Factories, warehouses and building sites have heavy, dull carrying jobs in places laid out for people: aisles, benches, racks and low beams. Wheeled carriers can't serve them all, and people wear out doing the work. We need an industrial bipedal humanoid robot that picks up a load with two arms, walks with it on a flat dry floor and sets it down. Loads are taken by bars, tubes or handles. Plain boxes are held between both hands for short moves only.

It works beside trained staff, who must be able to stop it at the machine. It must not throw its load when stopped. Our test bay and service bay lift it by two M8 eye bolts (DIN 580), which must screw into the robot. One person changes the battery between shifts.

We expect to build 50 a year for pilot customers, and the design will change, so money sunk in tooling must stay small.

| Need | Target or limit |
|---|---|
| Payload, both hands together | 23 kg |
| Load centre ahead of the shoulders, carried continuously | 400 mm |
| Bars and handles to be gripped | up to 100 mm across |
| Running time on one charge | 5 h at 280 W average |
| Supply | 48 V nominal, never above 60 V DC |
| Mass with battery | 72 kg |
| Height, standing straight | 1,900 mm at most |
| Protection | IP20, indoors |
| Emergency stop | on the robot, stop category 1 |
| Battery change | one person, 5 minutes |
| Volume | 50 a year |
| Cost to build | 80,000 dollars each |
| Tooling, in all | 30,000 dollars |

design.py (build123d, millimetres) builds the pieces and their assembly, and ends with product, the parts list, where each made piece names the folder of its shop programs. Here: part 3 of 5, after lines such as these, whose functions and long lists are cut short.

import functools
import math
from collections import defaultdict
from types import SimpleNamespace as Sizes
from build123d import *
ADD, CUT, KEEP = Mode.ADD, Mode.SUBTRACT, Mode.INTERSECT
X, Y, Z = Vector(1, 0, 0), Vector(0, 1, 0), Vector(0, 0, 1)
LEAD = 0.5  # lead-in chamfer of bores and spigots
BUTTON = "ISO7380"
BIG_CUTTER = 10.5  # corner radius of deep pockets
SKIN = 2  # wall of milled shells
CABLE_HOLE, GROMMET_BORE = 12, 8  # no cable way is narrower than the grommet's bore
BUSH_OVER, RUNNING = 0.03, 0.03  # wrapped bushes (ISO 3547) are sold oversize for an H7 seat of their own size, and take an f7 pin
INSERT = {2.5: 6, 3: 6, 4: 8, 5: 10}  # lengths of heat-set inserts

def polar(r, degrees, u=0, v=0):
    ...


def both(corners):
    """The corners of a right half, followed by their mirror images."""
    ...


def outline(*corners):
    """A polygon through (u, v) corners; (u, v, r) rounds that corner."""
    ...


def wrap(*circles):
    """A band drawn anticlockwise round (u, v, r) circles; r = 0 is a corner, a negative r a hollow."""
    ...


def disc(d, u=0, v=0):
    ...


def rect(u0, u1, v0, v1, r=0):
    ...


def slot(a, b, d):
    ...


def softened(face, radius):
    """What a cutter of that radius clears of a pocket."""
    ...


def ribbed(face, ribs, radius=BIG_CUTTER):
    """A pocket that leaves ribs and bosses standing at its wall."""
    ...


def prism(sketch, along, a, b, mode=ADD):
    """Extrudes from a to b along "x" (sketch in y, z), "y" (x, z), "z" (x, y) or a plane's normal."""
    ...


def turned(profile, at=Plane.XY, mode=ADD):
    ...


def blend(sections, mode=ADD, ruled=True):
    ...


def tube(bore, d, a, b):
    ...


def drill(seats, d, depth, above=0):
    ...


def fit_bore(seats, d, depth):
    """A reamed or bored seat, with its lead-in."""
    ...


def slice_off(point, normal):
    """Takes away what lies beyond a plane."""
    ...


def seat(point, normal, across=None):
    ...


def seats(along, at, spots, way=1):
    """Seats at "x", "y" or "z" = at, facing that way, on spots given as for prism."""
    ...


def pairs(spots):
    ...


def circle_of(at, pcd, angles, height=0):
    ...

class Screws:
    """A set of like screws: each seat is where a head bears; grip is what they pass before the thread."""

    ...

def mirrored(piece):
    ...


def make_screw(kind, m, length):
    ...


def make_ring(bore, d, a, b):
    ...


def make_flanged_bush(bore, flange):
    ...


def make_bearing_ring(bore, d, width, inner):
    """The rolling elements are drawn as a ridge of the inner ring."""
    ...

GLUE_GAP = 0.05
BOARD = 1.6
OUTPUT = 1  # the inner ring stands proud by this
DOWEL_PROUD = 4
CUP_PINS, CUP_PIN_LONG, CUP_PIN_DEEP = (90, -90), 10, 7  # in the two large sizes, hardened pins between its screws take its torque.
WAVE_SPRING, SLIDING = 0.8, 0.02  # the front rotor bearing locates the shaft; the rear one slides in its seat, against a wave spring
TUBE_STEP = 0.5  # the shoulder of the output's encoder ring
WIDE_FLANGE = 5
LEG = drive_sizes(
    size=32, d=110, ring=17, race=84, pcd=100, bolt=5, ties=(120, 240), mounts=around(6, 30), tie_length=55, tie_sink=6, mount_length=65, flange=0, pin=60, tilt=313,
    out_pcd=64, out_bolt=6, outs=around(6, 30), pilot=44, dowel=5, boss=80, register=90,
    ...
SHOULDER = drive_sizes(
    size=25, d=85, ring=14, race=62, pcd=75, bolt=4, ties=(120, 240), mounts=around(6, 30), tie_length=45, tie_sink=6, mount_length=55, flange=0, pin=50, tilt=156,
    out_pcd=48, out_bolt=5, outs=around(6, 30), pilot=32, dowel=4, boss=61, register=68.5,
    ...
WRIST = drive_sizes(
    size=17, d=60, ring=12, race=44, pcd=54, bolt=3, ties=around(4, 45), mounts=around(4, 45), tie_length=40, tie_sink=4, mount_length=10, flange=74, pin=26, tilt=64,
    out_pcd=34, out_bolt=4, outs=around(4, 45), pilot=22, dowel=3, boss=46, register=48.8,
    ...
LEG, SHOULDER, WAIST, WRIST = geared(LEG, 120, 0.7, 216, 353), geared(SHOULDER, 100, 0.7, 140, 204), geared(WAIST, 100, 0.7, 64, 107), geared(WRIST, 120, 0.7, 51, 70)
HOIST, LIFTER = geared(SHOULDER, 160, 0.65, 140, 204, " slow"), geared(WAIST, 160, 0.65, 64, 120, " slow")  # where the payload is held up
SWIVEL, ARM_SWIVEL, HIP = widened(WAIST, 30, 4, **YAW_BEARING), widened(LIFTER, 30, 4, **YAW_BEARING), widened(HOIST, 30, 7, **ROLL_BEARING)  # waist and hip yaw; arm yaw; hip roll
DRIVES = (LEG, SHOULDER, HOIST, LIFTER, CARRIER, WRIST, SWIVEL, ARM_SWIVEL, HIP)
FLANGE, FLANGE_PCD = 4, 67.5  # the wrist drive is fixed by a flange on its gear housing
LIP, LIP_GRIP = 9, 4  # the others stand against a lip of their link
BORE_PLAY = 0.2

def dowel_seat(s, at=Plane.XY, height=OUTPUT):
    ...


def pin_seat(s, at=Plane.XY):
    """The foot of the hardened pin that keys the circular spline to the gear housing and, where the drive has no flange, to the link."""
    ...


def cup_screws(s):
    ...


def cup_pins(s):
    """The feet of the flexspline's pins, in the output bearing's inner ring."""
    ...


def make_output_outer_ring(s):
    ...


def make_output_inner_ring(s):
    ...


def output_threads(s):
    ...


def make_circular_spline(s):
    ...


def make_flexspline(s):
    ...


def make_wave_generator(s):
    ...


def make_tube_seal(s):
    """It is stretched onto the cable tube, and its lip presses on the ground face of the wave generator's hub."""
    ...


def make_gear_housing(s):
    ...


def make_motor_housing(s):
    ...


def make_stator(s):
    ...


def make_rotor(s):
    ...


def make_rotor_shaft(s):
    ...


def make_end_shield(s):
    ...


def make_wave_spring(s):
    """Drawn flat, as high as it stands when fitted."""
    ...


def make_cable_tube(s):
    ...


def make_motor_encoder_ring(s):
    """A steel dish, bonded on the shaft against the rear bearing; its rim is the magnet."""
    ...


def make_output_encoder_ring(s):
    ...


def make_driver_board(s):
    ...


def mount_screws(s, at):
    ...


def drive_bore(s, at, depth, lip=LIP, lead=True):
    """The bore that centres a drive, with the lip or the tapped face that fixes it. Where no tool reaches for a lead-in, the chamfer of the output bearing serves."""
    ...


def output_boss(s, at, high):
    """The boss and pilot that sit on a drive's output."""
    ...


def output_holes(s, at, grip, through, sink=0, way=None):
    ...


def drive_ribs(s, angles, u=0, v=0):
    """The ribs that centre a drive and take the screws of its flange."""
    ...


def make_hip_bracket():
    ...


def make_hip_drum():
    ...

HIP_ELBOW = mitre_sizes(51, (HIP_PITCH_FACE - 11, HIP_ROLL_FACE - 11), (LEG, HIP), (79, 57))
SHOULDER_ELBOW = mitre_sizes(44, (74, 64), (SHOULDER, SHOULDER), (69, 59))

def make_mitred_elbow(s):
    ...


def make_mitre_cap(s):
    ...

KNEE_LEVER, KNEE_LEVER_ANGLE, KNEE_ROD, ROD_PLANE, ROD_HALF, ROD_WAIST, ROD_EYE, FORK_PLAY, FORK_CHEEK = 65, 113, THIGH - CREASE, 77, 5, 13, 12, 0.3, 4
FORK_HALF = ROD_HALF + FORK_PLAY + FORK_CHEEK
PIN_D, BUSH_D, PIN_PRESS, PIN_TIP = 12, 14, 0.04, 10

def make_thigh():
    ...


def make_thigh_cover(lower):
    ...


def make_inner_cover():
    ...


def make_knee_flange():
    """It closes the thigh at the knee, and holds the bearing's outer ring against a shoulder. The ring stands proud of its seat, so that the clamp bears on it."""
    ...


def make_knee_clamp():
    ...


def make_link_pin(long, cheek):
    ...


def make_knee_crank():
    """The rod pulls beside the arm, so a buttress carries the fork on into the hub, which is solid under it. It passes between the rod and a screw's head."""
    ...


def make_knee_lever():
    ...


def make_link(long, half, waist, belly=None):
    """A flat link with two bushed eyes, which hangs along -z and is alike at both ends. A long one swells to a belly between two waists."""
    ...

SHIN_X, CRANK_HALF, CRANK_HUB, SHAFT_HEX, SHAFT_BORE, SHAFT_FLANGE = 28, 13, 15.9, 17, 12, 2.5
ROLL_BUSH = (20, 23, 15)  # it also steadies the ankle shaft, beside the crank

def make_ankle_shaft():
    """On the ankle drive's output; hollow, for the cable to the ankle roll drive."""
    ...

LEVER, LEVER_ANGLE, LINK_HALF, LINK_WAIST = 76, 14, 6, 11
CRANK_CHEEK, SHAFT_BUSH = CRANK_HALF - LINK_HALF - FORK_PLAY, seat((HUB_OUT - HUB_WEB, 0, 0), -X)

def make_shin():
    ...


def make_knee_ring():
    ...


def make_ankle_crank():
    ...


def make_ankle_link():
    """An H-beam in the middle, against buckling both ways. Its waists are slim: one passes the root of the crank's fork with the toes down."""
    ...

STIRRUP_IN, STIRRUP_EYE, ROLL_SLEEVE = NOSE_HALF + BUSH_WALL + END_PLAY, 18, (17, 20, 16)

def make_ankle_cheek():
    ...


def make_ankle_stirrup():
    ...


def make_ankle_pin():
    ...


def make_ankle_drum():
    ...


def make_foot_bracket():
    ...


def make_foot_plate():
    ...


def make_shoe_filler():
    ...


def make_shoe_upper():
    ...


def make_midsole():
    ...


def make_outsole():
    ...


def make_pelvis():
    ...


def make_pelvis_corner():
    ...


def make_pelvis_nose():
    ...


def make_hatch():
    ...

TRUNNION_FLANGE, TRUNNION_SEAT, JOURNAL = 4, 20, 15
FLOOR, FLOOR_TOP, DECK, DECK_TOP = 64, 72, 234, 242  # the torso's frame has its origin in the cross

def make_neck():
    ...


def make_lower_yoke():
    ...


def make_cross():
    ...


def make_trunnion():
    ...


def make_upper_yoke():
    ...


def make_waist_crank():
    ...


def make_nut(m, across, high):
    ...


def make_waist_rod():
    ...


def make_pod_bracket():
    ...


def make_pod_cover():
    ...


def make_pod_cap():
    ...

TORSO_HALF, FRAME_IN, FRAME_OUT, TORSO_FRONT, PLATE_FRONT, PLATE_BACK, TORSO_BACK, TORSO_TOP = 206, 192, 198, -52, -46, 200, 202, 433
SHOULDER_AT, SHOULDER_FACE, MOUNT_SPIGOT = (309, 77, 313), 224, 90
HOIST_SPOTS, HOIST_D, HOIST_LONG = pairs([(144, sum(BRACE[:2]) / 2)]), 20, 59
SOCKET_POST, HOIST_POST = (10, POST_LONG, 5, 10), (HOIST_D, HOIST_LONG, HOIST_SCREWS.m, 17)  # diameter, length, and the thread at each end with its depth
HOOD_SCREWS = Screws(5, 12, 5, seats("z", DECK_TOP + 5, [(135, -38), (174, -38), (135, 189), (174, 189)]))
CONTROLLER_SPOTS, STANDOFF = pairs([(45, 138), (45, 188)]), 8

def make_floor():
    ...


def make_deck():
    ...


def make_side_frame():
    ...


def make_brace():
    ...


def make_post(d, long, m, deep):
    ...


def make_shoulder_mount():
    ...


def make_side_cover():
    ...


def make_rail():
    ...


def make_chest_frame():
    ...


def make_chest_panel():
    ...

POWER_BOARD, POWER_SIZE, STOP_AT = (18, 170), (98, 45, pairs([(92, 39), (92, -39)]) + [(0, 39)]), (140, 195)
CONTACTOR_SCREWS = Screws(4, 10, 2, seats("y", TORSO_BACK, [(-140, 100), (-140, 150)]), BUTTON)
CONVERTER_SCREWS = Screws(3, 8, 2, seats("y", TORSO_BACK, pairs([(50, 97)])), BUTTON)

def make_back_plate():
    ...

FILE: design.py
def make_power_switch():
    with BuildPart() as switch:
        turned([(0, -26), (14, -26), (14, -15), (16, -15), (16, 0), (18, 0), (18, 1.2), (16.4, 2), (12, 2), (12, 2.3), (0, 2.3)])
    return switch.part


def make_standoff(male):
    with BuildPart() as post:
        add(make_nut(3, 5.5, STANDOFF))
        if male:
            turned(tube(0, 3, -6, 2))
    return post.part


def make_plain_board(half_x, half_y, spots):
    with BuildPart() as board:
        prism(rect(-half_x, half_x, -half_y, half_y, 3), "z", 0, BOARD)
        drill(seats("z", BOARD, spots), 3.2, BOARD)
    return board.part


CONTROLLER_SIZE = (50, 30, pairs([(45, 25), (45, -25)]))

POWER_PLUGS = {  # where each lead meets the power board
    "pack minus": (-84, 22), "pack plus": (-84, 4), "to contactor": (-84, -14), "from contactor": (-66, 22), "stop button": (-66, -37), "coil": (-79, -37),
    **{name: (18 * k - 52, -19) for k, name in enumerate(("converter", "right pod", "right leg", "left leg", "left pod", "right arm", "left arm"))}, "resistor": (74, -19),
    "12 V": (-52, 37), "computer": (-40, 37), "lidar": (-28, 37), "controller": (20, 37), "right fan": (44, 37), "left fan": (56, 37)}


def make_power_board():
    return make_plain_board(*POWER_SIZE)


def make_controller_board():
    return make_plain_board(*CONTROLLER_SIZE)


HOOD_FACETS = [((TORSO_HALF, TORSO_FRONT, DECK_TOP), (0.496, -0.816, 0.297)), ((TORSO_HALF, 0, 385), (48, 0, 44)), ((0, TORSO_FRONT, 421), (0, -12, 18)), ((0, TORSO_BACK, 413), (0, 1, 1)),
               ((TORSO_HALF, -32, DECK_TOP), (0.83, -0.52, 0.145))]
HANDLE_SCREWS = Screws(5, 16, 6, seats("z", TORSO_TOP + 6, pairs([(52, 165)])))
SENSOR_SCREWS = Screws(3, 12, 4, seats("y", TORSO_FRONT - 4, pairs([(42.5, 251), (42.5, 358)]), -1), BUTTON)
HOOD_WALL, HOOD_EDGE, SENSOR_HALF = 2, 10, 37


def hood_body(less):
    with BuildPart() as body:
        prism(rect(-less, TORSO_HALF - less, TORSO_FRONT + less, TORSO_BACK - less), "z", DECK_TOP - less, TORSO_TOP - less)
        for point, normal in HOOD_FACETS:
            slice_off(Vector(point) - Vector(normal).normalized() * less, normal)
        fillet([edge for edge in body.edges() if edge.center().Z > DECK_TOP + 1 and edge.center().X > 1], HOOD_EDGE - less)
    return body.part


def make_hood():
    outer, inner = hood_body(0), hood_body(HOOD_WALL)
    with BuildPart() as hood:
        add(outer)
        add(inner, mode=CUT)
        for at, d in zip(HOOD_SCREWS.seats, (18, 18, 14, 14)):
            x, y = at.origin.X, at.origin.Y
            prism(disc(d, x, y), "z", DECK_TOP, DECK_TOP + 200)
            prism(rect(x - 1, x + 1, *sorted((y, y + math.copysign(20, y)))), "z", DECK_TOP, DECK_TOP + 200)
        turned(tube(0, 14, -22, -6), HANDLE_SCREWS.seats[0])
        x = HANDLE_SCREWS.seats[0].origin.X
        prism(outline((90, TORSO_TOP), (158, TORSO_TOP - 18), (172, TORSO_TOP - 24), (TORSO_BACK, 360), (TORSO_BACK, TORSO_TOP)), "x", x - 2, x + 2)  # rib under the handle
        turned(tube(0, 9, -17, -4), SENSOR_SCREWS.seats[::2])
        add(outer, mode=KEEP)
        drill(HOOD_SCREWS.seats[:2], 14, 0, 200)
        HOOD_SCREWS.clear(200)
        prism(disc(128, *SHOULDER_AT[1:]), "x", FRAME_IN, 210, CUT)
        prism(rect(-1, SENSOR_HALF + 0.5, -60, -16.5), "z", 371, 440, CUT)
        prism(rect(-20, 20, 275, 380, 5), "y", -60, -45, CUT)  # cable way
        prism([slot((20, z), (100, z), 6) for z in range(280, 341, 12)], "y", 195, 210, CUT)  # vents
        prism(disc(HOIST_D + 3, *HOIST_SPOTS[0]), "z", TORSO_TOP - 8, TORSO_TOP, CUT)
        HANDLE_SCREWS.sockets()
        SENSOR_SCREWS.sockets()
    return hood.part


def make_handle():
    """A finger grip, open at the back, by which the hanging robot is steadied; the hoisting posts carry it."""
    with BuildPart() as handle:
        prism(outline((140, TORSO_TOP), (181, TORSO_TOP), (181, 467, 5), (160, 467, 5)), "x", -78, 78)
        prism(outline(*both([(78, TORSO_TOP), (74, 467, 12)])), "y", 130, 190, KEEP)
        prism(outline((146, TORSO_TOP - 1), (182, TORSO_TOP - 1), (182, 456), (178, 456), (178, 463), (163, 463)), "x", -43, 43, CUT)
        HANDLE_SCREWS.clear(40)
    return handle.part


LIDAR = Plane((0, -55, 401), X, (0, -math.sin(math.radians(30)), math.cos(math.radians(30))))
UPPER_CAMERA = Plane((0, -80, 314), X, -Y)
LOWER_CAMERA = Plane((0, -69, 283), X, (0, -math.cos(math.radians(40)), -math.sin(math.radians(40))))


def from_behind(at, m, spots):
    return Screws(m, 8, 3, [seat(at.from_local_coords((u, v, -3)), -at.z_dir) for u, v in spots])


def camera_screws(at):
    return from_behind(at, 4, pairs([(25, 0)]))


def lidar_screws(at):
    return from_behind(at, 3, pairs([(24, -18), (24, 18)]))


def make_sensor_bracket():
    on = lambda at, v, w=0: tuple(at.from_local_coords((0, v, w)))[1:]
    side = [(TORSO_FRONT, 262), on(LOWER_CAMERA, -17.1 - 9.3), on(LOWER_CAMERA, 17.1), (-80, 338), (-84, 341), on(LIDAR, -33.5), on(LIDAR, 43), (-17.8, 385), (TORSO_FRONT, 372)]
    room = [(-45, 272), on(LOWER_CAMERA, -14, -3), on(LOWER_CAMERA, 15.9, -3), (-77, 340), (-81, 343), on(LIDAR, -31.8, -3), on(LIDAR, 39, -3), (-10, 400), (-10, 272)]
    with BuildPart() as bracket:
        prism(rect(-48, 48, 245, 410, 4), "y", TORSO_FRONT - 4, TORSO_FRONT)
        prism(outline((TORSO_FRONT, 380), on(LIDAR, 3.4), on(LIDAR, -40), on(LIDAR, -40, 60), (TORSO_FRONT, 430)), "x", -SENSOR_HALF, SENSOR_HALF, CUT)
        prism(outline(*side[2:], side[1]), "x", -SENSOR_HALF, SENSOR_HALF)
        prism(outline((-80, 296), (-76, 296), (-76, 338), (-90, 338), (-90, 334), (-80, 334)), "x", -67, 67)
        prism(outline(*room), "x", 3 - SENSOR_HALF, SENSOR_HALF - 3, CUT)
        prism(rect(-79, -59, 346, 376, 3), "x", -50, 50, CUT)
        for screws in (SENSOR_SCREWS, camera_screws(UPPER_CAMERA), camera_screws(LOWER_CAMERA), lidar_screws(LIDAR)):
            screws.clear(4)
        drill([UPPER_CAMERA, LOWER_CAMERA, LIDAR], 12, 4)  # cable ways
    return bracket.part


def make_camera():
    with BuildPart() as camera:
        blend([(Plane.XY.offset(z), slot((-51, 0), (51, 0), d)) for z, d in ((0, 28), (5, 34), (23, 34), (26, 30))])
        prism(slot((-51, 0), (51, 0), 26), "z", 25.4, 26, CUT)
        prism([disc(d, u, 0) for u, d in ((-50, 11), (-12, 14), (10, 11), (50, 11))], "z", 24.8, 26, CUT)
        camera_screws(Plane.XY).tap_through(7)
    return camera.part


def make_lidar():
    with BuildPart() as lidar:
        prism(rect(-36, 36, -36, 36, 3), "z", 0, 32)
        prism([rect(*sorted((side * 27, side * 37)), v - 1.6, v + 1.6) for side in (1, -1) for v in range(-24, 31, 8)], "z", 8, 33, CUT)
        turned([(0, 32), (56, 32), (56, 37), (50, 40), (0, 40)])
        lidar_screws(Plane.XY).tap_through(7)
    return lidar.part


def make_lidar_dome():
    with BuildPart() as dome:
        turned([(0, 40), (45, 40), (45, 69, 22), (0, 69)])
    return dome.part


# ---------------------------------------------------------------- shoulder housing
# Origin where the shoulder's axes cross. It holds the roll drive behind them and the upper arm on a shelf below.

SHOULDER_ROLL_FACE, HOUSING_R, HOUSING_BACK, HOUSING_COVER, SHELF, SHELF_TOP, SHELF_R, YAW_BACK, YAW_FACE = 75, 52, 140, 176, -105, -78, 42.5, 20, -115
SHOULDER_ROLL = seat((0, SHOULDER_ROLL_FACE, 0), -Y, Z)
HOUSING_UP, HOUSING_UNDER = 22, -92
HOUSING_SIDE = [(0, 80), (0, HOUSING_UNDER), (104, HOUSING_UNDER), (HOUSING_BACK, -56), (HOUSING_BACK, 80)]
HOUSING_SPOTS = [(0, 69.6), *pairs([(41.8, -42)])]
HOUSING_SCREWS = Screws(3, 10, 4, seats("y", HOUSING_BACK + 4, HOUSING_SPOTS))
YAW_CAP_SCREWS = Screws(3, 12, 6, seats("z", SHELF_TOP + 6, pairs([(36.5, 49)])))
YAW_GRIP, YAW_WELL, HOUSING_CABLE = 15, 10, -68
HOUSING_GROMMETS = seat((0, SHOULDER_ROLL_FACE - LIP, HOUSING_CABLE), -Y), seat((0, YAW_BACK, YAW_FACE + OUTPUT + YAW_GRIP - YAW_WELL), Z)


def housing_outline(less=0):
    return wrap((0, HOUSING_UP, HOUSING_R - less), (less - SHELF_R, HOUSING_UNDER + less, 0), (SHELF_R - less, HOUSING_UNDER + less, 0))


def shelf_outline(less=0, back=SHOULDER_ROLL_FACE - LIP):
    return wrap((0, YAW_BACK, SHELF_R - less), (SHELF_R - less, back, 0), (less - SHELF_R, back, 0))


def make_shoulder_housing():
    front, output, ribs = SHOULDER_ROLL_FACE - LIP, seat((0, YAW_BACK, YAW_FACE), Z, Y), [disc(7.6, *spot) for spot in HOUSING_SPOTS]
    with BuildPart() as housing:
        prism(housing_outline(), "y", front, HOUSING_BACK)
        prism(outline(*HOUSING_SIDE), "x", -60, 60, KEEP)
        prism(shelf_outline(), "z", SHELF, SHELF_TOP)
        prism(outline((front, SHELF), (front + 26, HOUSING_UNDER, BIG_CUTTER), (front + 32, HOUSING_UNDER), (front, HOUSING_UNDER + 1)), "x", -SHELF_R, SHELF_R)
        prism(ribbed(housing_outline(SKIN), ribs), "y", SHOULDER_ROLL_FACE + 2, HOUSING_BACK, CUT)
        prism(ribbed(housing_outline(SKIN) & rect(-60, 60, -110, 0), [disc(SHOULDER.d + 6), *ribs[1:]]), "y", front + 4, HOUSING_BACK, CUT)
        prism(ribbed(housing_outline(SKIN + 0.5) & rect(-60, 60, 20, 80), [disc(SHOULDER.d + 5), disc(8.6, *HOUSING_SPOTS[0])], 6.5), "y", front + 4, HOUSING_BACK, CUT)
        prism(outline((90, -26, 5.5), (130, -26, 5.5), (130, 20, 5.5), (90, 14, 5.5)), "x", -60, 60, CUT)  # air for the drive
        drive_bore(SHOULDER, SHOULDER_ROLL, 2)
        output_boss(ARM_SWIVEL, output, SHELF - YAW_FACE)
        prism(ribbed(shelf_outline(SKIN), [disc(10, p.origin.X + math.copysign(1.5, p.origin.X), p.origin.Y + 1) for p in YAW_CAP_SCREWS.seats] + [rect(-50, 50, front - 13, 70)], 5.5), "z", YAW_FACE + OUTPUT + YAW_GRIP, SHELF_TOP, CUT)
        drill(output.offset(OUTPUT + YAW_GRIP), ARM_SWIVEL.out_pcd - 13, YAW_WELL)
        output_holes(ARM_SWIVEL, output, YAW_GRIP, 20, way=CABLE_HOLE)
        drill(HOUSING_GROMMETS[0], CABLE_HOLE, 4)  # cable way
        HOUSING_SCREWS.tap()
        YAW_CAP_SCREWS.tap()
    return housing.part


def make_housing_cover():
    def shell(less):
        prism(outline((90, 80), (90, HOUSING_UNDER + less), (120 - less / 2, HOUSING_UNDER + less), (HOUSING_COVER - less, -36 + less / 2, 4), (HOUSING_COVER - less, 52, 4), (164 - less, 80)), "x", -60, 60, KEEP)

    with BuildPart() as room:
        prism(housing_outline(2), "y", 90, HOUSING_COVER)
        shell(2)
    with BuildPart() as cover:
        prism(housing_outline(), "y", 90, HOUSING_COVER)
        add(room.part, mode=CUT)
        prism([disc(8.6, *spot) for spot in HOUSING_SPOTS], "y", HOUSING_BACK, HOUSING_COVER)
        shell(0)
        prism(outline((0, 90), (0, SHELF), (HOUSING_SIDE[2][0], SHELF), *HOUSING_SIDE[2:4], (HOUSING_BACK, 90)), "x", -60, 60, CUT)
        HOUSING_SCREWS.clear(40)
    return cover.part


def make_yaw_cap():
    back = SHOULDER_ROLL_FACE - LIP - 0.3
    with BuildPart() as cap:
        blend([(Plane.XY.offset(SHELF_TOP + z), shelf_outline(less, back)) for z, less in ((0, 0), (13, 0), (19, 4), (22, 11))])
        blend([(Plane.XY.offset(SHELF_TOP + z), shelf_outline(less, back + 1)) for z, less in ((-1, 2), (12, 2), (17.5, 5.5), (20, 12))], CUT)
        turned(tube(0, 10, -6, 7), YAW_CAP_SCREWS.seats)
        YAW_CAP_SCREWS.clear(20)
    return cap.part


# ---------------------------------------------------------------- upper arm
# Origin on its yaw axis, level with the shoulder. A cup for the yaw drive, a ribbed beam, and the elbow's drum.

ARM_TOP, ARM_R, ARM_CONE, ARM_WAIST, ARM_HEAD, ARM_HALF, RIB_HALF, HEAD_HALF = YAW_FACE - ARM_SWIVEL.ring - WIDE_FLANGE, 44, -165, -222, -340, 46, 18, 38
ELBOW, ELBOW_FACE, DRUM_R, DRUM_HALF, IDLE_BEARING, IDLE_AT = (-38, -421), 35, 52, 44, (101.6, 114.3, 6.35), -46
ARM_YAW = seat((0, 0, YAW_FACE), Z, Y)
ELBOW_DRIVE = seat((ELBOW_FACE, *ELBOW), X, Z)
ARM_GROMMET = seat((-10, 0, ARM_WAIST + 3), Z)
ARM_FRONT, ARM_BACK = -38, 58
ARM_SIDE = [(ARM_FRONT, ARM_WAIST, 0), (-55, ARM_HEAD + 8, -20), (*ELBOW, DRUM_R), (38, -384, 0), (ARM_BACK, ARM_WAIST, 0)]
PANEL_RECESS = [(-70, ARM_WAIST), (-70, ARM_HEAD), (-42, ARM_HEAD), (58, -440), (70, -440), (70, ARM_WAIST)]
PANEL_SPOTS = [(-32, -230), (51, -230), (-29.5, -332), (33, -376)]


def yaw_mount_screws(at):
    return Screws(ARM_SWIVEL.bolt, 30, LIP_GRIP + YAW_FACE - ARM_TOP, circle_of(at, ARM_SWIVEL.pcd, ARM_SWIVEL.mounts, LIP_GRIP))


def make_yaw_mount():
    """The ring that clamps the yaw drive's bearing and flange to the upper arm."""
    d, bore, opening = ARM_SWIVEL.d + 3, ARM_SWIVEL.d + BORE_PLAY, ARM_SWIVEL.race + 2
    with BuildPart() as mount:
        turned([(opening, LIP), (d - 1, LIP), (d, LIP - LEAD), (d, -2), (bore + 0.6, -2), (bore, -1.7), (bore, 0), (opening, 0)])
        Screws(ARM_SWIVEL.bolt, 0, LIP_GRIP - 1, yaw_mount_screws(Plane.XY).seats).clear(LIP)
    return mount.part


def panel_screws(side):
    return Screws(3, 10, 4, seats("x", side * (RIB_HALF + 4), PANEL_SPOTS, side))


def arm_section(more):
    return wrap((0, 0, ARM_R + more), (0, 31, 32 + more))


def make_upper_arm():
    with BuildPart() as top:
        blend([(Plane.XY.offset(z), arm_section(more)) for z, more in ((ARM_TOP, 0), (ARM_CONE, 0), (ARM_WAIST, 16))])
        prism(outline((-50, -100), (-45, ARM_CONE + 8), ARM_SIDE[0][:2], ARM_SIDE[4][:2], (64, ARM_CONE + 8), (70, -100)), "x", -ARM_HALF, ARM_HALF, KEEP)
    web = ribbed(outline((-35.5, -225), (-32.5, -337), (-26, -353), (12, -394), (35, -382), (55, -225)), [disc(9, y + math.copysign(1.5, y), z) for y, z in PANEL_SPOTS], 6.5)
    with BuildPart() as arm:
        prism(wrap(*ARM_SIDE), "x", -HEAD_HALF, HEAD_HALF)
        for side in (1, -1):
            prism(outline(*PANEL_RECESS), "x", *sorted((side * RIB_HALF, side * 50)), CUT)
            prism(web, "x", *sorted((side * SKIN / 2, side * 20)), CUT)
            panel_screws(side).tap()
        add(top.part)
        turned([(0, 0), (2 * DRUM_R, 0), (2 * DRUM_R, IDLE_AT - DRUM_HALF), (IDLE_BEARING[0] - 0.02, IDLE_AT - DRUM_HALF), (IDLE_BEARING[0] - 0.02, IDLE_AT - DRUM_HALF - 6), (0, IDLE_AT - DRUM_HALF - 6)], seat((DRUM_HALF, *ELBOW), X))
        prism(disc(IDLE_BEARING[0] - 3.6, *ELBOW), "x", IDLE_AT - 6, ELBOW_FACE - 3, CUT)
        prism(disc(IDLE_BEARING[0] - 3.6, *ELBOW) - disc(LIFTER.d + 4, *ELBOW), "x", ELBOW_FACE + 1, DRUM_HALF, CUT)
        drive_bore(LIFTER, ELBOW_DRIVE, 3)
        for floor, inset, radius in ((ARM_WAIST + 3, 2, 8.5), (ARM_TOP - 66, -0.5, 6.5)):
            prism(ribbed(arm_section(-SKIN) & rect(-50, 50, ARM_FRONT + inset, ARM_BACK - inset), drive_ribs(LIFTER, [a + 90 for a in ARM_SWIVEL.mounts]), radius), "z", floor, ARM_TOP, CUT)
        yaw_mount_screws(ARM_YAW).tap()
        drill(ARM_GROMMET, CABLE_HOLE, 10)  # cable ways
        drill(seat((-13, *polar(DRUM_R, 45, *ELBOW)), (-math.sqrt(2), -1, -1)), 10, 9.5, 10)
    return arm.part


def panel_body(less):
    a = ARM_WAIST - 0.3
    with BuildPart() as body:
        prism(outline((ARM_FRONT + less, a - less), (-35 + less, -346.6 + 1.4 * less), (15, -396.6 + 1.4 * less), (38 - less, -384 + less), (ARM_BACK - less, a - less)), "x", RIB_HALF - less, ARM_HALF)
        slice_off((ARM_HALF - less, 0, ARM_WAIST), (1, 0, -0.062))
        slice_off((35 - less, ARM_FRONT + less / 2, ARM_WAIST), (0.75, -1, -0.06))
        slice_off((36 - less, ARM_BACK - less / 2, ARM_WAIST), (1, 1, -0.16))
    return body.part


def make_arm_panel():
    outer, inner = panel_body(0), panel_body(1.6)
    with BuildPart() as panel:
        add(outer)
        add(inner, mode=CUT)
        turned(tube(0, 10, -4, 30), panel_screws(1).seats)
        add(outer, mode=KEEP)
        panel_screws(1).clear(30)
    return panel.part


# ---------------------------------------------------------------- forearm
# Origin on the elbow axis. Its own axis lies behind that, so that the elbow can fold.

FOREARM_BACK, FOREARM, WRIST_TOP, FOREARM_R, FOREARM_HALF = 52, 222, 57, 42, 45
CHEEK, CHEEK_TOP, CHEEK_FLOOR, IDLE_OUT = 46, 58, 49.5, -57
FOREARM_ROLL = seat((0, FOREARM_BACK, WRIST_TOP - FOREARM), -Z, Y)
ELBOW_OUTPUT = seat((ELBOW_FACE, 0, 0), X, Z)
ELBOW_GRIP = CHEEK_FLOOR - ELBOW_FACE - OUTPUT
IDLE_SCREWS = Screws(5, 16, 6.5, seats("x", -FOREARM_HALF - 6.5, [(27, -73), (54, -64), (82, -55)], -1))
OUTER_COVER_SPOTS, INNER_COVER_SPOTS = [polar(52.5, 60), polar(52.5, 180), (17, -72.5), (86.5, -50)], [polar(47, a) for a in (50, 130, 200)] + [(42, -52)]
OUTER_COVER_SCREWS = Screws(3, 8, 3, seats("x", CHEEK_TOP + 3, OUTER_COVER_SPOTS))
INNER_COVER_SCREWS = Screws(2.5, 5, 1.5, seats("x", IDLE_OUT - 1.5, INNER_COVER_SPOTS, -1))


def cheek_outline(r, less=0, drop=0):
    return wrap((0, 0, r - less), (16, -74 - drop, 4 - less), (88, -58 - drop, 4 - less), (88, -48, 4 - less))


def make_forearm():
    end, front, back = WRIST_TOP - FOREARM + 2, FOREARM_BACK - 41, FOREARM_BACK + 41
    room = lambda x, y: ribbed(disc(2 * FOREARM_R - 5, 0, FOREARM_BACK) & rect(x, 50, y, 100), drive_ribs(WRIST, WRIST.mounts, 0, FOREARM_BACK))
    tunnel, posts = outline((24, -71), (53, -34), (88, -48), (88, -58)), [disc(9, *spot) for spot in OUTER_COVER_SPOTS]
    with BuildPart() as forearm:
        turned([(0, end), (2 * FOREARM_R, end), (2 * FOREARM_R, -140), (124, -86), (124, -20), (0, -20)], seat((0, FOREARM_BACK, 0), Z))
        prism(outline((front - 2, end), (back + 2, end), (back + 2, -145), (back, -86), (back, -46), (52, -30, 3), (22, -68), (front, -86), (front - 2, -145)), "x", -FOREARM_HALF, CHEEK, KEEP)
        prism(cheek_outline(57), "x", CHEEK, CHEEK_TOP)
        output_boss(LIFTER, ELBOW_OUTPUT, CHEEK - ELBOW_FACE)
        prism(ribbed(cheek_outline(57, SKIN), [disc(8, *spot) for spot in OUTER_COVER_SPOTS], 4.5), "x", CHEEK_FLOOR, CHEEK_TOP, CUT)
        prism(ribbed(tunnel, posts, 8.5), "x", -30, CHEEK_FLOOR, CUT)
        output_holes(LIFTER, ELBOW_OUTPUT, ELBOW_GRIP, 20)
        drill(FOREARM_ROLL, WRIST.flange + 1, WRIST.ring + FLANGE)
        for top, x, y in ((-87, -50, 0), (-78, -50, 19), (-70, -50, 24), (-60, -30, 32), (-50, -30, 40)):  # in steps under the sloping front, and clear of the idle cheek's screws
            prism(room(x, y), "z", end, top, CUT)
        mount_screws(WRIST, FOREARM_ROLL).tap()
        IDLE_SCREWS.tap()
        OUTER_COVER_SCREWS.tap()
    return forearm.part


def make_idle_cheek():
    seat_d = IDLE_BEARING[1] + GLUE_GAP
    with BuildPart() as cheek:
        prism(cheek_outline(60, 0, 4), "x", IDLE_OUT, -FOREARM_HALF)
        turned([(0, 0), (seat_d + 2 * LEAD, 0), (seat_d, -LEAD), (seat_d, -7.35), (109, -7.35), (109, -8), (87, -8), (87, -13), (0, -13)], seat((-FOREARM_HALF, 0, 0), X), CUT)
        IDLE_SCREWS.clear(8)
        INNER_COVER_SCREWS.tap_through(12)
    return cheek.part


def make_outer_elbow_cover():
    with BuildPart() as cover:
        shape = lambda less: wrap((0, 0, 57 - less), (16 + less / 2, -74 + less, 4), (88 - less, -58 + less / 1.5, 4), (88 - less, -48 + less / 3, 4))
        blend([(Plane.YZ.offset(CHEEK_TOP + x), shape(less)) for x, less in ((0, 0), (4, 0), (10, 6))])
        prism(ribbed(shape(8), [disc(10, *spot) for spot in OUTER_COVER_SPOTS], 3), "x", CHEEK_TOP, CHEEK_TOP + 8, CUT)
        OUTER_COVER_SCREWS.clear(10)
    return cover.part


def make_inner_elbow_cover():
    shape = lambda less: wrap((0, 0, 51 - less), (15, -63 + less, 3), (70 - less, -47 + less / 2, 3))
    with BuildPart() as cover:
        blend([(Plane.YZ.offset(IDLE_OUT - x), shape(less)) for x, less in ((0, 0), (3, 0), (5, 2))])
        prism(disc(84), "x", IDLE_OUT - 3, IDLE_OUT, CUT)
        INNER_COVER_SCREWS.clear(6)
    return cover.part


# ---------------------------------------------------------------- wrist and hand
# Origin where the wrist's three axes cross; +z points to the elbow.

WRIST_FACE, WRIST_PLATE, WRIST_IN, WRIST_YOKE, WRIST_YOKE_OUT, WRIST_R, PALM_PLATE, HAND_FACE = 52, (47, 55), -52, 54, 64, 47, (-67, -56), -69
WRIST_PITCH, HAND_ROLL, WRIST_INPUT = seat((WRIST_FACE, 0, 0), X, Z), seat((0, 0, HAND_FACE), Z, -X), seat((0, 0, WRIST_TOP), -Z, X)
WRIST_RING = (WRIST_FACE - WRIST.ring - FLANGE - 10, WRIST_FACE - WRIST.ring - FLANGE)
WRIST_COVER_SCREWS = Screws(3, 10, 4, seats("x", WRIST_RING[0] - 4, pairs([(29, 39)]), -1))
WRIST_CAP_SCREWS = Screws(2.5, 6, 1.5, seats("x", WRIST_YOKE_OUT + 1.5, pairs([(43, 2), (43, -34)])))
WRIST_GRIPS = (WRIST_TOP - OUTPUT - WRIST_PLATE[0], 5, 8)
WRIST_GROMMETS = WRIST_INPUT.offset(OUTPUT + WRIST_GRIPS[0]), WRIST_PITCH.offset(OUTPUT + WRIST_GRIPS[1])


def make_wrist_bracket():
    with BuildPart() as bracket:
        prism(wrap((0, 0, 38), (34, WRIST_PLATE[1] - 1, 0), (-34, WRIST_PLATE[1] - 1, 0)), "x", *WRIST_RING)
        prism(wrap((0, 0, 24), (WRIST_RING[0], -24, 0), (WRIST_RING[0], 24, 0)), "z", *WRIST_PLATE)
        output_boss(WRIST, WRIST_INPUT, WRIST_TOP - WRIST_PLATE[1])
        output_holes(WRIST, WRIST_INPUT, WRIST_GRIPS[0], 12)
        drive_bore(WRIST, WRIST_PITCH, WRIST_FACE - WRIST_RING[0])
        WRIST_COVER_SCREWS.tap_through(WRIST_RING[1] - WRIST_RING[0])
    return bracket.part


def make_wrist_cover():
    top = WRIST_TOP - 0.6
    shape = lambda less: wrap((0, 0, 43 - less), (44, 27, 4 - less), (37, top - 4, 4 - less), (-37, top - 4, 4 - less), (-44, 27, 4 - less))
    with BuildPart() as cover:
        prism(shape(0), "x", WRIST_IN + 4, WRIST_RING[1] + 2)
        blend([(Plane.YZ.offset(WRIST_IN + 4), shape(0)), (Plane.YZ.offset(WRIST_IN), shape(3))])
        prism(shape(2), "x", WRIST_IN + 4, 50, CUT)
        prism(shape(3.6), "x", WRIST_IN + 2, WRIST_IN + 4, CUT)
        prism(slot((0, 0), (60, 0), 49), "z", 50, 60, CUT)
        for side in (1, -1):
            prism(rect(-42, 28, 14, 21), "y", *sorted((side * 38, side * 60)), CUT)
        turned(tube(0, 9.4, -4, WRIST_RING[0] - WRIST_IN - 5), WRIST_COVER_SCREWS.seats)
        WRIST_COVER_SCREWS.clear(90)
    return cover.part


def yoke_side(less=0):
    return wrap((0, 0, WRIST_R - less), (less - WRIST_R, PALM_PLATE[0] + less / 3, 0), (WRIST_R - less, PALM_PLATE[0] + less / 3, 0))


def make_wrist_yoke():
    with BuildPart() as yoke:
        prism(outline((-50, PALM_PLATE[0]), (WRIST_YOKE_OUT, PALM_PLATE[0]), (WRIST_YOKE_OUT, 50), (WRIST_YOKE, 50), (WRIST_YOKE, PALM_PLATE[1], BIG_CUTTER), (-50, PALM_PLATE[1])), "y", -WRIST_R, WRIST_R)
        prism(yoke_side(), "x", -50, 70, KEEP)
        prism(wrap((0, 0, WRIST_R), (70, -WRIST_R, 0), (70, WRIST_R, 0)), "z", -70, 60, KEEP)
        output_boss(WRIST, WRIST_PITCH, WRIST_YOKE - WRIST_FACE)
        output_boss(WRIST, HAND_ROLL, PALM_PLATE[0] - HAND_FACE)
        prism(ribbed(yoke_side(SKIN) & rect(-50, 50, -65.7, 50), [disc(7, p.origin.Y, p.origin.Z) for p in WRIST_CAP_SCREWS.seats], 5.5), "x", WRIST_FACE + OUTPUT + WRIST_GRIPS[1], WRIST_YOKE_OUT, CUT)
        prism(ribbed(wrap((0, 0, WRIST_R - 3), (39, 3 - WRIST_R, 0), (39, WRIST_R - 3, 0)), [rect(0, 60, -8, 8), disc(WRIST.boss + 2)], 5.5), "z", PALM_PLATE[0] + 3, PALM_PLATE[1], CUT)
        output_holes(WRIST, WRIST_PITCH, WRIST_GRIPS[1], 12)
        output_holes(WRIST, HAND_ROLL, WRIST_GRIPS[2], 14, 8)
        drill(seat((WRIST_YOKE_OUT, 0, sum(PALM_PLATE) / 2), X), GROMMET_BORE, WRIST_YOKE_OUT)  # cable way
        WRIST_CAP_SCREWS.tap()
    return yoke.part


def make_wrist_cap():
    with BuildPart() as cap:
        blend([(Plane.YZ.offset(WRIST_YOKE_OUT + x), yoke_side(less)) for x, less in ((0, 0.5), (3, 0.5), (4, 1.5))])
        prism(softened(yoke_side(8), 5), "x", WRIST_YOKE_OUT, WRIST_YOKE_OUT + 2.2, CUT)
        WRIST_CAP_SCREWS.clear(6)
    return cap.part


NECK_END, PALM, HAND_HALF, HAND_WALL, PAD = -108, -163, 45, 3, 2
JAW_OUT, JAW_IN = [(42, PALM), (50, -196), (90, -253), (70, -344)], [(59, -342), (64, -269), (39, -229), (13, -202)]
TOOL_POINT = (0, 0, -250)
JAW_PADS = [seat((way * (x0 + x1) / 2, 0, (z0 + z1) / 2), (way * (z0 - z1), 0, x1 - x0), (way * (x1 - x0), 0, z1 - z0)) for (x0, z0), (x1, z1) in [JAW_OUT[2:]] for way in (1, -1)]

CUFF_D, CUFF_END, CUFF_SPIGOT, CUFF_LONG = 80, -96, 75, 24


def make_hand_cuff():
    """It holds the hand roll drive in metal threads and takes its heat; the nylon hand is bonded over its spigot."""
    face, end, spigot = -WRIST.ring - FLANGE, CUFF_END - HAND_FACE, CUFF_SPIGOT - 0.3
    bore, room = WRIST.d + BORE_PLAY, CUFF_SPIGOT - 3
    with BuildPart() as cuff:
        turned([(WRIST.flange + 2, -1), (CUFF_D - 1, -1), (CUFF_D, -1.5), (CUFF_D, end), (spigot, end), (spigot, end - CUFF_LONG + LEAD), (spigot - 2 * LEAD, end - CUFF_LONG), (room, end - CUFF_LONG),
                (room, face - 7), (bore, face - 7), (bore, face - LEAD), (bore + 2 * LEAD, face), (WRIST.flange + 2, face)])
        mount_screws(WRIST, Plane.XY).tap_through(7)
    return cuff.part


def make_hand():
    jaws = outline(*both(JAW_OUT + JAW_IN))
    with BuildPart() as hand:
        turned([(0, CUFF_END), (CUFF_D, CUFF_END), (CUFF_D, NECK_END), (123, PALM), (0, PALM)])
        blend([(Plane.XY.offset(z), rect(-x, x, -y, y)) for z, x, y in ((HAND_FACE, 41, 41), (NECK_END, 40.5, 40.5), (PALM, JAW_OUT[0][0], HAND_HALF))], KEEP)
        prism(jaws, "y", -HAND_HALF, HAND_HALF)
        prism(outline(*both([(39, PALM - 2), (47, -197), (86.5, -253), (69, -334), (63, -334), (67.2, -268), (41.5, -227), (14.5, -199)])), "y", HAND_WALL - HAND_HALF, HAND_HALF - HAND_WALL, CUT)
        fit_bore(seat((0, 0, CUFF_END), Z), CUFF_SPIGOT, CUFF_LONG + 1)
        blend([(Plane.XY.offset(z), rect(-x, x, -y, y, r)) for z, x, y, r in ((CUFF_END - CUFF_LONG - 1, 35, 35, 31), (PALM + 14, 38, 40, 12), (PALM - 2, 38.5, 41.5, 5))], CUT)
    return hand.part


def make_jaw_liner():
    face = [(x - PAD * 0.95, z - PAD * k) for (x, z), k in zip(JAW_IN[:3], (0, 0.3, 0.7))] + [(JAW_IN[3][0] - 0.8, JAW_IN[3][1] - PAD)]
    with BuildPart() as liner:
        prism(outline(*JAW_IN, *((-x, z) for x, z in JAW_IN[::-1]), *((-x, z) for x, z in face), *face[::-1]), "y", -HAND_HALF, HAND_HALF)
    return liner.part


def make_jaw_pad():
    with BuildPart() as pad:
        prism(rect(-46, 46, 1 - HAND_HALF, HAND_HALF - 1, 2), "z", 0, PAD)
    return pad.part


# ---------------------------------------------------------------- pieces, copies and steps

pieces, makers, cartridges, links, places = {}, {}, {}, {}, defaultdict(list)
bodies, joins, joints, couples, drives, loops, cables, order = defaultdict(list), [], [], [], [], [], [], []


def made(name, maker, material, finish):
    makers[name], pieces[name] = maker, dict(folder=name.lower().replace(" ", "_"), material=material, finish=finish)


def handed(name, maker, material, finish):
    made(f"{name} left", maker, material, finish)
    made(f"{name} right", lambda: mirrored(maker()), material, finish)


def bought(name, maker, what, material=None, finish=None, grams=None, **more):
    makers[name] = maker
    pieces[name] = {key: value for key, value in dict(bought=what, material=material, finish=finish, grams=grams, **more).items() if value}


def copies(name):
    shape = makers[name]()
    return [place * shape for place in places[name]]


class Link:
    """A body and its frame. On the right side (side = -1) all that is given for the left one is mirrored."""

    def __init__(self, name, frame, side=1):
        self.name, self.frame, self.side = name, frame, side
        links.setdefault(name, self)

    def way(self, direction):
        v = Plane(self.frame).from_local_coords(Vector(direction)) - self.frame.position
        return Vector(self.side * v.X, v.Y, v.Z)

    def point(self, point):
        v = Plane(self.frame).from_local_coords(Vector(point))
        return Vector(self.side * v.X, v.Y, v.Z)

    def plane(self, at):
        """For pieces that are alike on both sides of their XZ plane."""
        return Plane(self.point(at.origin), self.way(at.x_dir), self.way(at.z_dir))

    def put(self, name, at="x"):
        """at: a plane, or the axis across which a piece that is drawn in this frame is alike."""
        if isinstance(at, str):
            plane = Plane(self.point((0, 0, 0)), self.way(X) * (self.side if at == "x" else 1), self.way(Z) * (self.side if at == "z" else 1))
        else:
            plane = self.plane(at)
        if name not in makers:
            name += " left" if self.side > 0 else " right"
        places[name].append(plane.location)
        bodies[self.name].append(copy := f"{name}-{len(places[name])}")
        return copy

    def step(self, what, direction, travel=150):
        return {"put": what if isinstance(what, list) else [what], "from": self.way(direction), "travel": travel}

    def fit(self, name, direction, at="x", travel=150):
        return self.step(self.put(name, at), direction, travel)

    def screw(self, screws):
        """The steps that drive a set of screws, one for each direction."""
        name = f"{'Button screw' if screws.kind == BUTTON else 'Screw'} M{screws.m}x{screws.length}"
        bought(name, functools.partial(make_screw, screws.kind, screws.m, screws.length), f"{screws.kind} M{screws.m}x{screws.length}")
        by_way = defaultdict(list)
        for at in screws.seats:
            by_way[tuple(round(v, 4) for v in at.z_dir)].append(self.put(name, at))
        return [self.step(names, way, screws.length + 5) for way, names in by_way.items()]

    def inserts(self, screws, into, which=slice(None)):
        """The step that melts in the inserts for a set of screws."""
        m, long = screws.m, INSERT[screws.m]
        bought(name := f"Insert M{m}x{long}", functools.partial(make_ring, m, m + 1, -long, 0), f"INSERT M{m}x{long}")
        names = [self.put(name, at.offset(-screws.grip)) for at in screws.seats[which]]
        joins.extend([copy, into, "press"] for copy in names)
        return self.step(names, screws.seats[0].z_dir, long + 4)

    def child(self, name, place=Location()):
        return Link(name, self.frame * place, self.side)

    def on_side(self, side):
        return Link(self.name, self.frame, side)


def first(copy):
    return {"put": [copy]}


def group(name, steps):
    """Builds the steps aside, and gives the name under which they are put."""
    order.append({"group": name, "steps": steps})
    return f"@{name}"


def hinge(name, on, moves, at, axis, span=None, **more):
    """at and axis are in the frame of the link that moves; mirrored hinges turn the mirrored way."""
    joints.append(dict(name=name, type="hinge", on=on.name, moves=moves.name, at=moves.point(at), axis=moves.way(axis) * moves.side, **({"range": span} if span else {}), **more))


def ball_bearing(name, size, what):
    for ring, inner in (("inner", True), ("outer", False)):
        bought(f"{name} {ring} ring", functools.partial(make_bearing_ring, *size, inner), what, "bearing steel", "bright steel")


ALLOY, PLAIN, STEEL, NYLON = "aluminium 7075-T6", "aluminium 6061-T6", "alloy steel 42CrMo4", "PA12"
BRIGHT, BLACK, COVER, BLUE, GREY, SILVER = "aluminium", "#1c1c1e anodised", "#1b1b1d paint", "#0f46d2 paint", "#8d8f92 paint", "#bcbec1 paint"
for s in DRIVES:
    front, of, n = (lambda maker, s=s: functools.partial(maker, s)), (lambda maker, s=s: functools.partial(maker, s.core)), s.name
    output = f"crossed roller output bearing {s.tube} x {s.d} x {s.ring} for strain wave size {s.size}, bolted, with lip seal, tilt {s.tilt} N m"
    reducer = f"strain wave reducer, cup component set {s.size}, {s.ratio} to 1, {s.gear_torque} N m average load, wide bore"
    motor = f"frameless torque motor {s.stator} x {s.stack_length}, bore {s.rotor}, {s.motor_torque} N m, 48 V {s.amps} A, with thermistor"
    bought(f"{s.reducer} circular spline", of(make_circular_spline), reducer, "cast iron", "grey steel", s.grams[2])
    bought(f"{s.reducer} flexspline", of(make_flexspline), reducer, "alloy steel", "bright steel", s.grams[3])
    bought(f"{s.reducer} wave generator", of(make_wave_generator), reducer, "bearing steel", "ground steel", s.grams[4])
    bought(f"{s.motor_name} stator", of(make_stator), motor, "laminated silicon steel", "copper", s.grams[5])
    bought(f"{s.motor_name} rotor", of(make_rotor), motor, "steel ring with neodymium magnets", "nickel", s.grams[6])
    made(f"{s.motor_name} motor housing", of(make_motor_housing), PLAIN, BRIGHT)
    made(f"{s.motor_name} rotor shaft", of(make_rotor_shaft), ALLOY, BRIGHT)
    made(f"{s.motor_name} cable tube", of(make_cable_tube), PLAIN, BRIGHT)
    if s.longer:
        continue
    bought(f"{s.front_name} output outer ring", front(make_output_outer_ring), output, "bearing steel", "ground steel", s.grams[0])
    bought(f"{s.front_name} output inner ring", front(make_output_inner_ring), output, "bearing steel", "ground steel", s.grams[1], threads=output_threads(s))
    bought(f"{n} motor encoder ring", of(make_motor_encoder_ring), f"multipole encoder ring magnet on a steel dish, bore {s.bearing[0]}", "steel and bonded ferrite", "dark grey", round(s.tube / 4 + 4))
    bought(f"{n} output encoder ring", of(make_output_encoder_ring), f"absolute encoder ring magnet, magnetised across, bore {s.tube - TUBE_STEP}", "neodymium", "nickel", round(s.tube / 7 + 0.3, 1))
    bought(f"{n} tube seal", of(make_tube_seal), f"V-ring seal for a shaft of {s.tube}", "rubber NBR", "black rubber", round(s.tube / 20, 1))
    bought(f"{n} wave spring", of(make_wave_spring), f"wave spring washer {s.bearing[1] - 4} x {s.bearing[1] - 0.4:g}, 2 high free, 30 N at {WAVE_SPRING}", "spring steel", "bright steel", round(s.bearing[1] / 60, 1))
    bought(f"Dowel {s.dowel}x10", functools.partial(make_ring, 0, s.dowel, 0, 10), f"ISO2338 {s.dowel}x10")
    for d, long in ((s.core.bolt, s.pin), (s.cup_pin, CUP_PIN_LONG)):
        if d:
            bought(f"Torque pin {d}x{long}", functools.partial(make_ring, 0, d, 0, long), f"hardened dowel pin ISO 8734 {d} x {long}", "bearing steel", "ground steel")
    ball_bearing(f"Bearing {s.bearing_name}", s.bearing, "thin section bearing 30 x 42 x 7, radial, 2.9 kN" if s is LEG else f"BEARING {s.bearing_name}")
    made(f"{s.front_name} gear housing", front(make_gear_housing), PLAIN, BRIGHT)
    made(f"{n} end shield", of(make_end_shield), PLAIN, BRIGHT)
    made(f"{n} driver board", of(make_driver_board), "FR4", "green")


def build_drive(name, s, holder, at, driven, out_at, turns=None, clamped=False, **rating):
    """One drive, at a plane of the link that holds it and of the link that it turns. Gives the steps that build it aside and fix it; a clamped one is only set on its flange."""
    face, flange, n, core = holder.child(holder.name, at.location), driven.child(driven.name, out_at.location), s.name, s.core
    case, out = (link.child(link.name, Pos(0, 0, -s.deeper)) for link in (face, flange))
    rotor = case.child(f"{name} rotor")
    cartridges[name] = Sizes(s=s, case=case, out=flange)
    here, behind, rear = Plane.XY, Plane.XY.offset(-s.longer), seat((0, 0, -s.board), -Z)
    outer, inner, cup = face.put(f"{s.front_name} output outer ring", here), flange.put(f"{s.front_name} output inner ring", here), out.put(f"{s.reducer} flexspline", here)
    can, stator, shaft, magnets = (link.put(f"{s.motor_name} {piece}", here) for link, piece in ((case, "motor housing"), (case, "stator"), (rotor, "rotor shaft"), (rotor, "rotor")))
    shield, cam, pipe, seal = case.put(f"{n} end shield", behind), rotor.put(f"{s.reducer} wave generator", here), out.put(f"{s.motor_name} cable tube", here), out.put(f"{n} tube seal", here)
    fast, slow = rotor.put(f"{n} motor encoder ring", behind), out.put(f"{n} output encoder ring", behind)
    housing, spline, pin = face.put(f"{s.front_name} gear housing", here), case.put(f"{s.reducer} circular spline", here), face.put(f"Torque pin {core.bolt}x{s.pin}", pin_seat(s))
    dowel = flange.put(f"Dowel {s.dowel}x10", dowel_seat(s, height=OUTPUT + DOWEL_PROUD - 10)[0])
    keys = [out.put(f"Torque pin {core.cup_pin}x{CUP_PIN_LONG}", p) for p in cup_pins(core)]
    front, back = ([rotor.put(f"Bearing {s.bearing_name} inner ring", p), case.put(f"Bearing {s.bearing_name} outer ring", p)] for p in (seat((0, 0, -s.front_bearing), -Z), seat((0, 0, -s.rear_bearing), -Z)))
    joins.extend([[stator, can, "glue"], [magnets, shaft, "glue"], [cam, shaft, "press"], [pipe, inner, "glue"], [fast, shaft, "glue"], [slow, pipe, "glue"], [dowel, inner, "press"], [pin, spline, "press"],
                  [seal, pipe, "press"], [front[0], shaft, "glue"], [back[0], shaft, "press"], [front[1], can, "glue"], *([key, inner, "press"] for key in keys)])
    hinge(rotor.name, holder, rotor, (0, 0, -s.stack), Z)
    joint = next(j for j in joints if j["name"] == (turns or name))
    sense = round(joint["axis"].dot(joints[-1]["axis"])) * (1 if joint["on"] == holder.name else -1)
    couples.append(dict(follows=rotor.name, drive=joint["name"], ratio=-s.ratio * sense, between=[cam, cup], unit=True))
    drives.append({**dict(joint=name, by=[stator, magnets], rated=s.rated, peak=s.peak, speed=s.speed, brake=False), **rating})
    spindle = group(f"{name} shaft", [first(shaft), case.step(magnets, -Z, 40), case.step(front, Z, 30), case.step(back, -Z, 20)])
    motor = group(f"{name} motor", [
        first(can), case.step(stator, -Z, 40), case.step(spindle, -Z, 70), case.fit(f"{n} wave spring", -Z, behind, 10), case.step(shield, -Z, 20), case.step(fast, -Z, 10), case.step(cam, Z, 20)])
    output = [{"put": [outer, inner]}, case.step(dowel, Z, 12), *(case.step(key, -Z, 12) for key in keys), case.step(cup, -Z, 20), *out.screw(cup_screws(core)), case.step(pipe, -Z, 50), case.step(seal, -Z, 80)]
    gear = [case.step(spline, -Z, 70), case.step(pin, -Z, 70), case.step(motor, -Z, 80), *face.screw(s.tie_screws)]
    stack = [first(housing), *gear, case.step(group(f"{name} output", output), Z, 100)] if s.wide else [*output, case.step(housing, -Z, 90), *gear]
    whole = group(f"{name} drive", [*stack, case.step(slow, -Z, 10), case.fit(f"{n} driver board", -Z, rear, 10), *case.screw(s.rear_screws)])
    return [case.step(whole, Z if s.flange or clamped else -Z, s.length + 20), *([] if clamped else face.screw(mount_screws(s, here)))]


# ---------------------------------------------------------------- the list of pieces

part = functools.partial
for name, maker in {
    "Pelvis": make_pelvis, "Neck": make_neck, "Hip elbow": part(make_mitred_elbow, HIP_ELBOW), "Thigh": make_thigh, "Hand cuff": make_hand_cuff,
    "Knee rod": part(make_link, KNEE_ROD, ROD_HALF, ROD_WAIST), "Ankle crank": make_ankle_crank, "Ankle link": make_ankle_link, "Ankle drum": make_ankle_drum,
    "Ankle stirrup": make_ankle_stirrup, "Yaw mount": make_yaw_mount, "Foot bracket": make_foot_bracket, "Foot plate": make_foot_plate, "Shoulder elbow": part(make_mitred_elbow, SHOULDER_ELBOW),
    "Shoulder housing": make_shoulder_housing, "Wrist bracket": make_wrist_bracket, "Wrist yoke": make_wrist_yoke,
}.items():
    made(name, maker, ALLOY, BRIGHT)
for name, maker in {"Hip bracket": make_hip_bracket, "Knee crank": make_knee_crank, "Knee lever": make_knee_lever, "Ankle cheek": make_ankle_cheek, "Upper arm": make_upper_arm, "Forearm": make_forearm, "Idle cheek": make_idle_cheek}.items():
    handed(name, maker, ALLOY, BRIGHT)
for name, maker in {"Knee flange": make_knee_flange, "Knee clamp": make_knee_clamp, "Lower yoke": make_lower_yoke, "Upper yoke": make_upper_yoke, "Cross": make_cross,
                    "Waist crank": make_waist_crank, "Waist rod": make_waist_rod, "Shoulder mount": make_shoulder_mount, "Floor": make_floor}.items():
    made(name, maker, ALLOY, BLACK)
handed("Shin", make_shin, ALLOY, BLACK)
handed("Pod bracket", make_pod_bracket, ALLOY, BLACK)
for name, maker in {"Post": part(make_post, *SOCKET_POST), "Hoisting post": part(make_post, *HOIST_POST),
                    "Deck": make_deck, "Side frame": make_side_frame, "Brace": make_brace, "Rail": make_rail, "Hatch": make_hatch}.items():
    made(name, maker, PLAIN, BRIGHT)
for name, maker in {"Chest frame": make_chest_frame, "Chest panel": make_chest_panel, "Back plate": make_back_plate}.items():
    made(name, maker, PLAIN, BLACK)
for name, maker in {"Ankle shaft": make_ankle_shaft, "Ankle pin": make_ankle_pin, "Knee pin": part(make_link_pin, 2 * FORK_HALF, FORK_CHEEK),
                    "Crank pin": part(make_link_pin, 2 * CRANK_HALF, CRANK_CHEEK)}.items():
    made(name, maker, STEEL, "bright steel")
made("Trunnion", make_trunnion, STEEL, "blackened steel")
for name, maker in {
    "Hip cap": part(make_mitre_cap, HIP_ELBOW), "Shoulder cap": part(make_mitre_cap, SHOULDER_ELBOW), "Upper thigh cover": part(make_thigh_cover, False),
    "Lower thigh cover": part(make_thigh_cover, True), "Side cover": make_side_cover, "Sensor bracket": make_sensor_bracket, "Yaw cap": make_yaw_cap, "Wrist cover": make_wrist_cover,
    "Inner cover": make_inner_cover, "Knee ring": make_knee_ring,
}.items():
    made(name, maker, NYLON, COVER)
for name, maker in {"Pelvis corner": make_pelvis_corner, "Pod cover": make_pod_cover, "Hood": make_hood, "Arm panel": make_arm_panel, "Outer elbow cover": make_outer_elbow_cover,
                    "Inner elbow cover": make_inner_elbow_cover}.items():
    handed(name, maker, NYLON, COVER)
for name, maker in {"Hip drum": make_hip_drum, "Pelvis nose": make_pelvis_nose, "Housing cover": make_housing_cover}.items():
    made(name, maker, NYLON, SILVER)
made("Hand", make_hand, NYLON, GREY)
for name, maker in {"Pod cap": make_pod_cap, "Wrist cap": make_wrist_cap, "Handle": make_handle}.items():
    made(name, maker, NYLON, BLUE)
made("Shoe filler", make_shoe_filler, NYLON, "white plastic")
made("Jaw liner", make_jaw_liner, NYLON, COVER)
made("Jaw pad", make_jaw_pad, "rubber", "black rubber")
made("Power board", make_power_board, "FR4", "green")
made("Controller board", make_controller_board, "FR4", "green")

SHOE_NAME, ROD_END, STOP = "running shoe, laced", "high misalignment rod end M8, male, bore 8, 10 kN", "mushroom stop button for a 22 mm hole, latching, two NC contacts 48 V 3 A"
KNEE_BEARING_NAME = "thin crossed roller bearing 100 x 116 x 8, full complement, sealed, static 29 kN"
SWITCH = "stainless power button for a 16 mm hole, latching, 48 V 3 A"
SOCKET = "keyed charging socket for a 16 mm hole, 2 poles, 60 V 10 A"
LIDAR_NAME, BUSH_STUFF = "dome lidar, 360 x 59 degrees, 12 V 7 W", "mild steel strip with sintered bronze and PTFE lining"
CONTACTOR, CONVERTER = (-160, -120, 150, PLATE_BACK, 88, 162, CONTACTOR_SCREWS, 9), (-58, 58, 176, PLATE_BACK, 76, 118, CONVERTER_SCREWS, 7)
bought("Shoe upper", make_shoe_upper, SHOE_NAME, "fabric", "#3b3c3e fabric", 130)
bought("Shoe midsole", make_midsole, SHOE_NAME, "foam", "white foam", 170)
bought("Shoe outsole", make_outsole, SHOE_NAME, "rubber", "#0f46d2 rubber", 110)
bought("Knee bush", part(make_ring, PIN_D, BUSH_D + BUSH_OVER, 0, 2 * ROD_HALF), "wrapped composite bush 12 x 14 x 10", BUSH_STUFF, "tin-plated steel", 3.1)
bought("Ankle bush", part(make_ring, PIN_D, BUSH_D + BUSH_OVER, 0, 2 * LINK_HALF), "wrapped composite bush 12 x 14 x 12", BUSH_STUFF, "tin-plated steel", 3.7)
bought("Pitch bush", part(make_flanged_bush, PIN_D, 20), "PTFE-lined collar bush, bore 12 in a 14 seat, 12 long, collar 20 x 1", BUSH_STUFF, "tin-plated steel", 4.9)
bought("Waist bush", part(make_flanged_bush, JOURNAL, 23), "PTFE-lined collar bush, bore 15 in a 17 seat, 12 long, collar 23 x 1", BUSH_STUFF, "tin-plated steel", 6)
bought("Roll bush", part(make_ring, ROLL_BUSH[0], ROLL_BUSH[1] + BUSH_OVER, 0, ROLL_BUSH[2]), "wrapped composite bush 20 x 23 x 15", BUSH_STUFF, "tin-plated steel", 11.5)
bought("Roll sleeve", part(make_ring, ROLL_SLEEVE[0], ROLL_SLEEVE[1] - RUNNING, 0, ROLL_SLEEVE[2]), "hardened and ground inner ring 17 x 20 f7 x 16, for plain bearings", "bearing steel", "ground steel", 11)
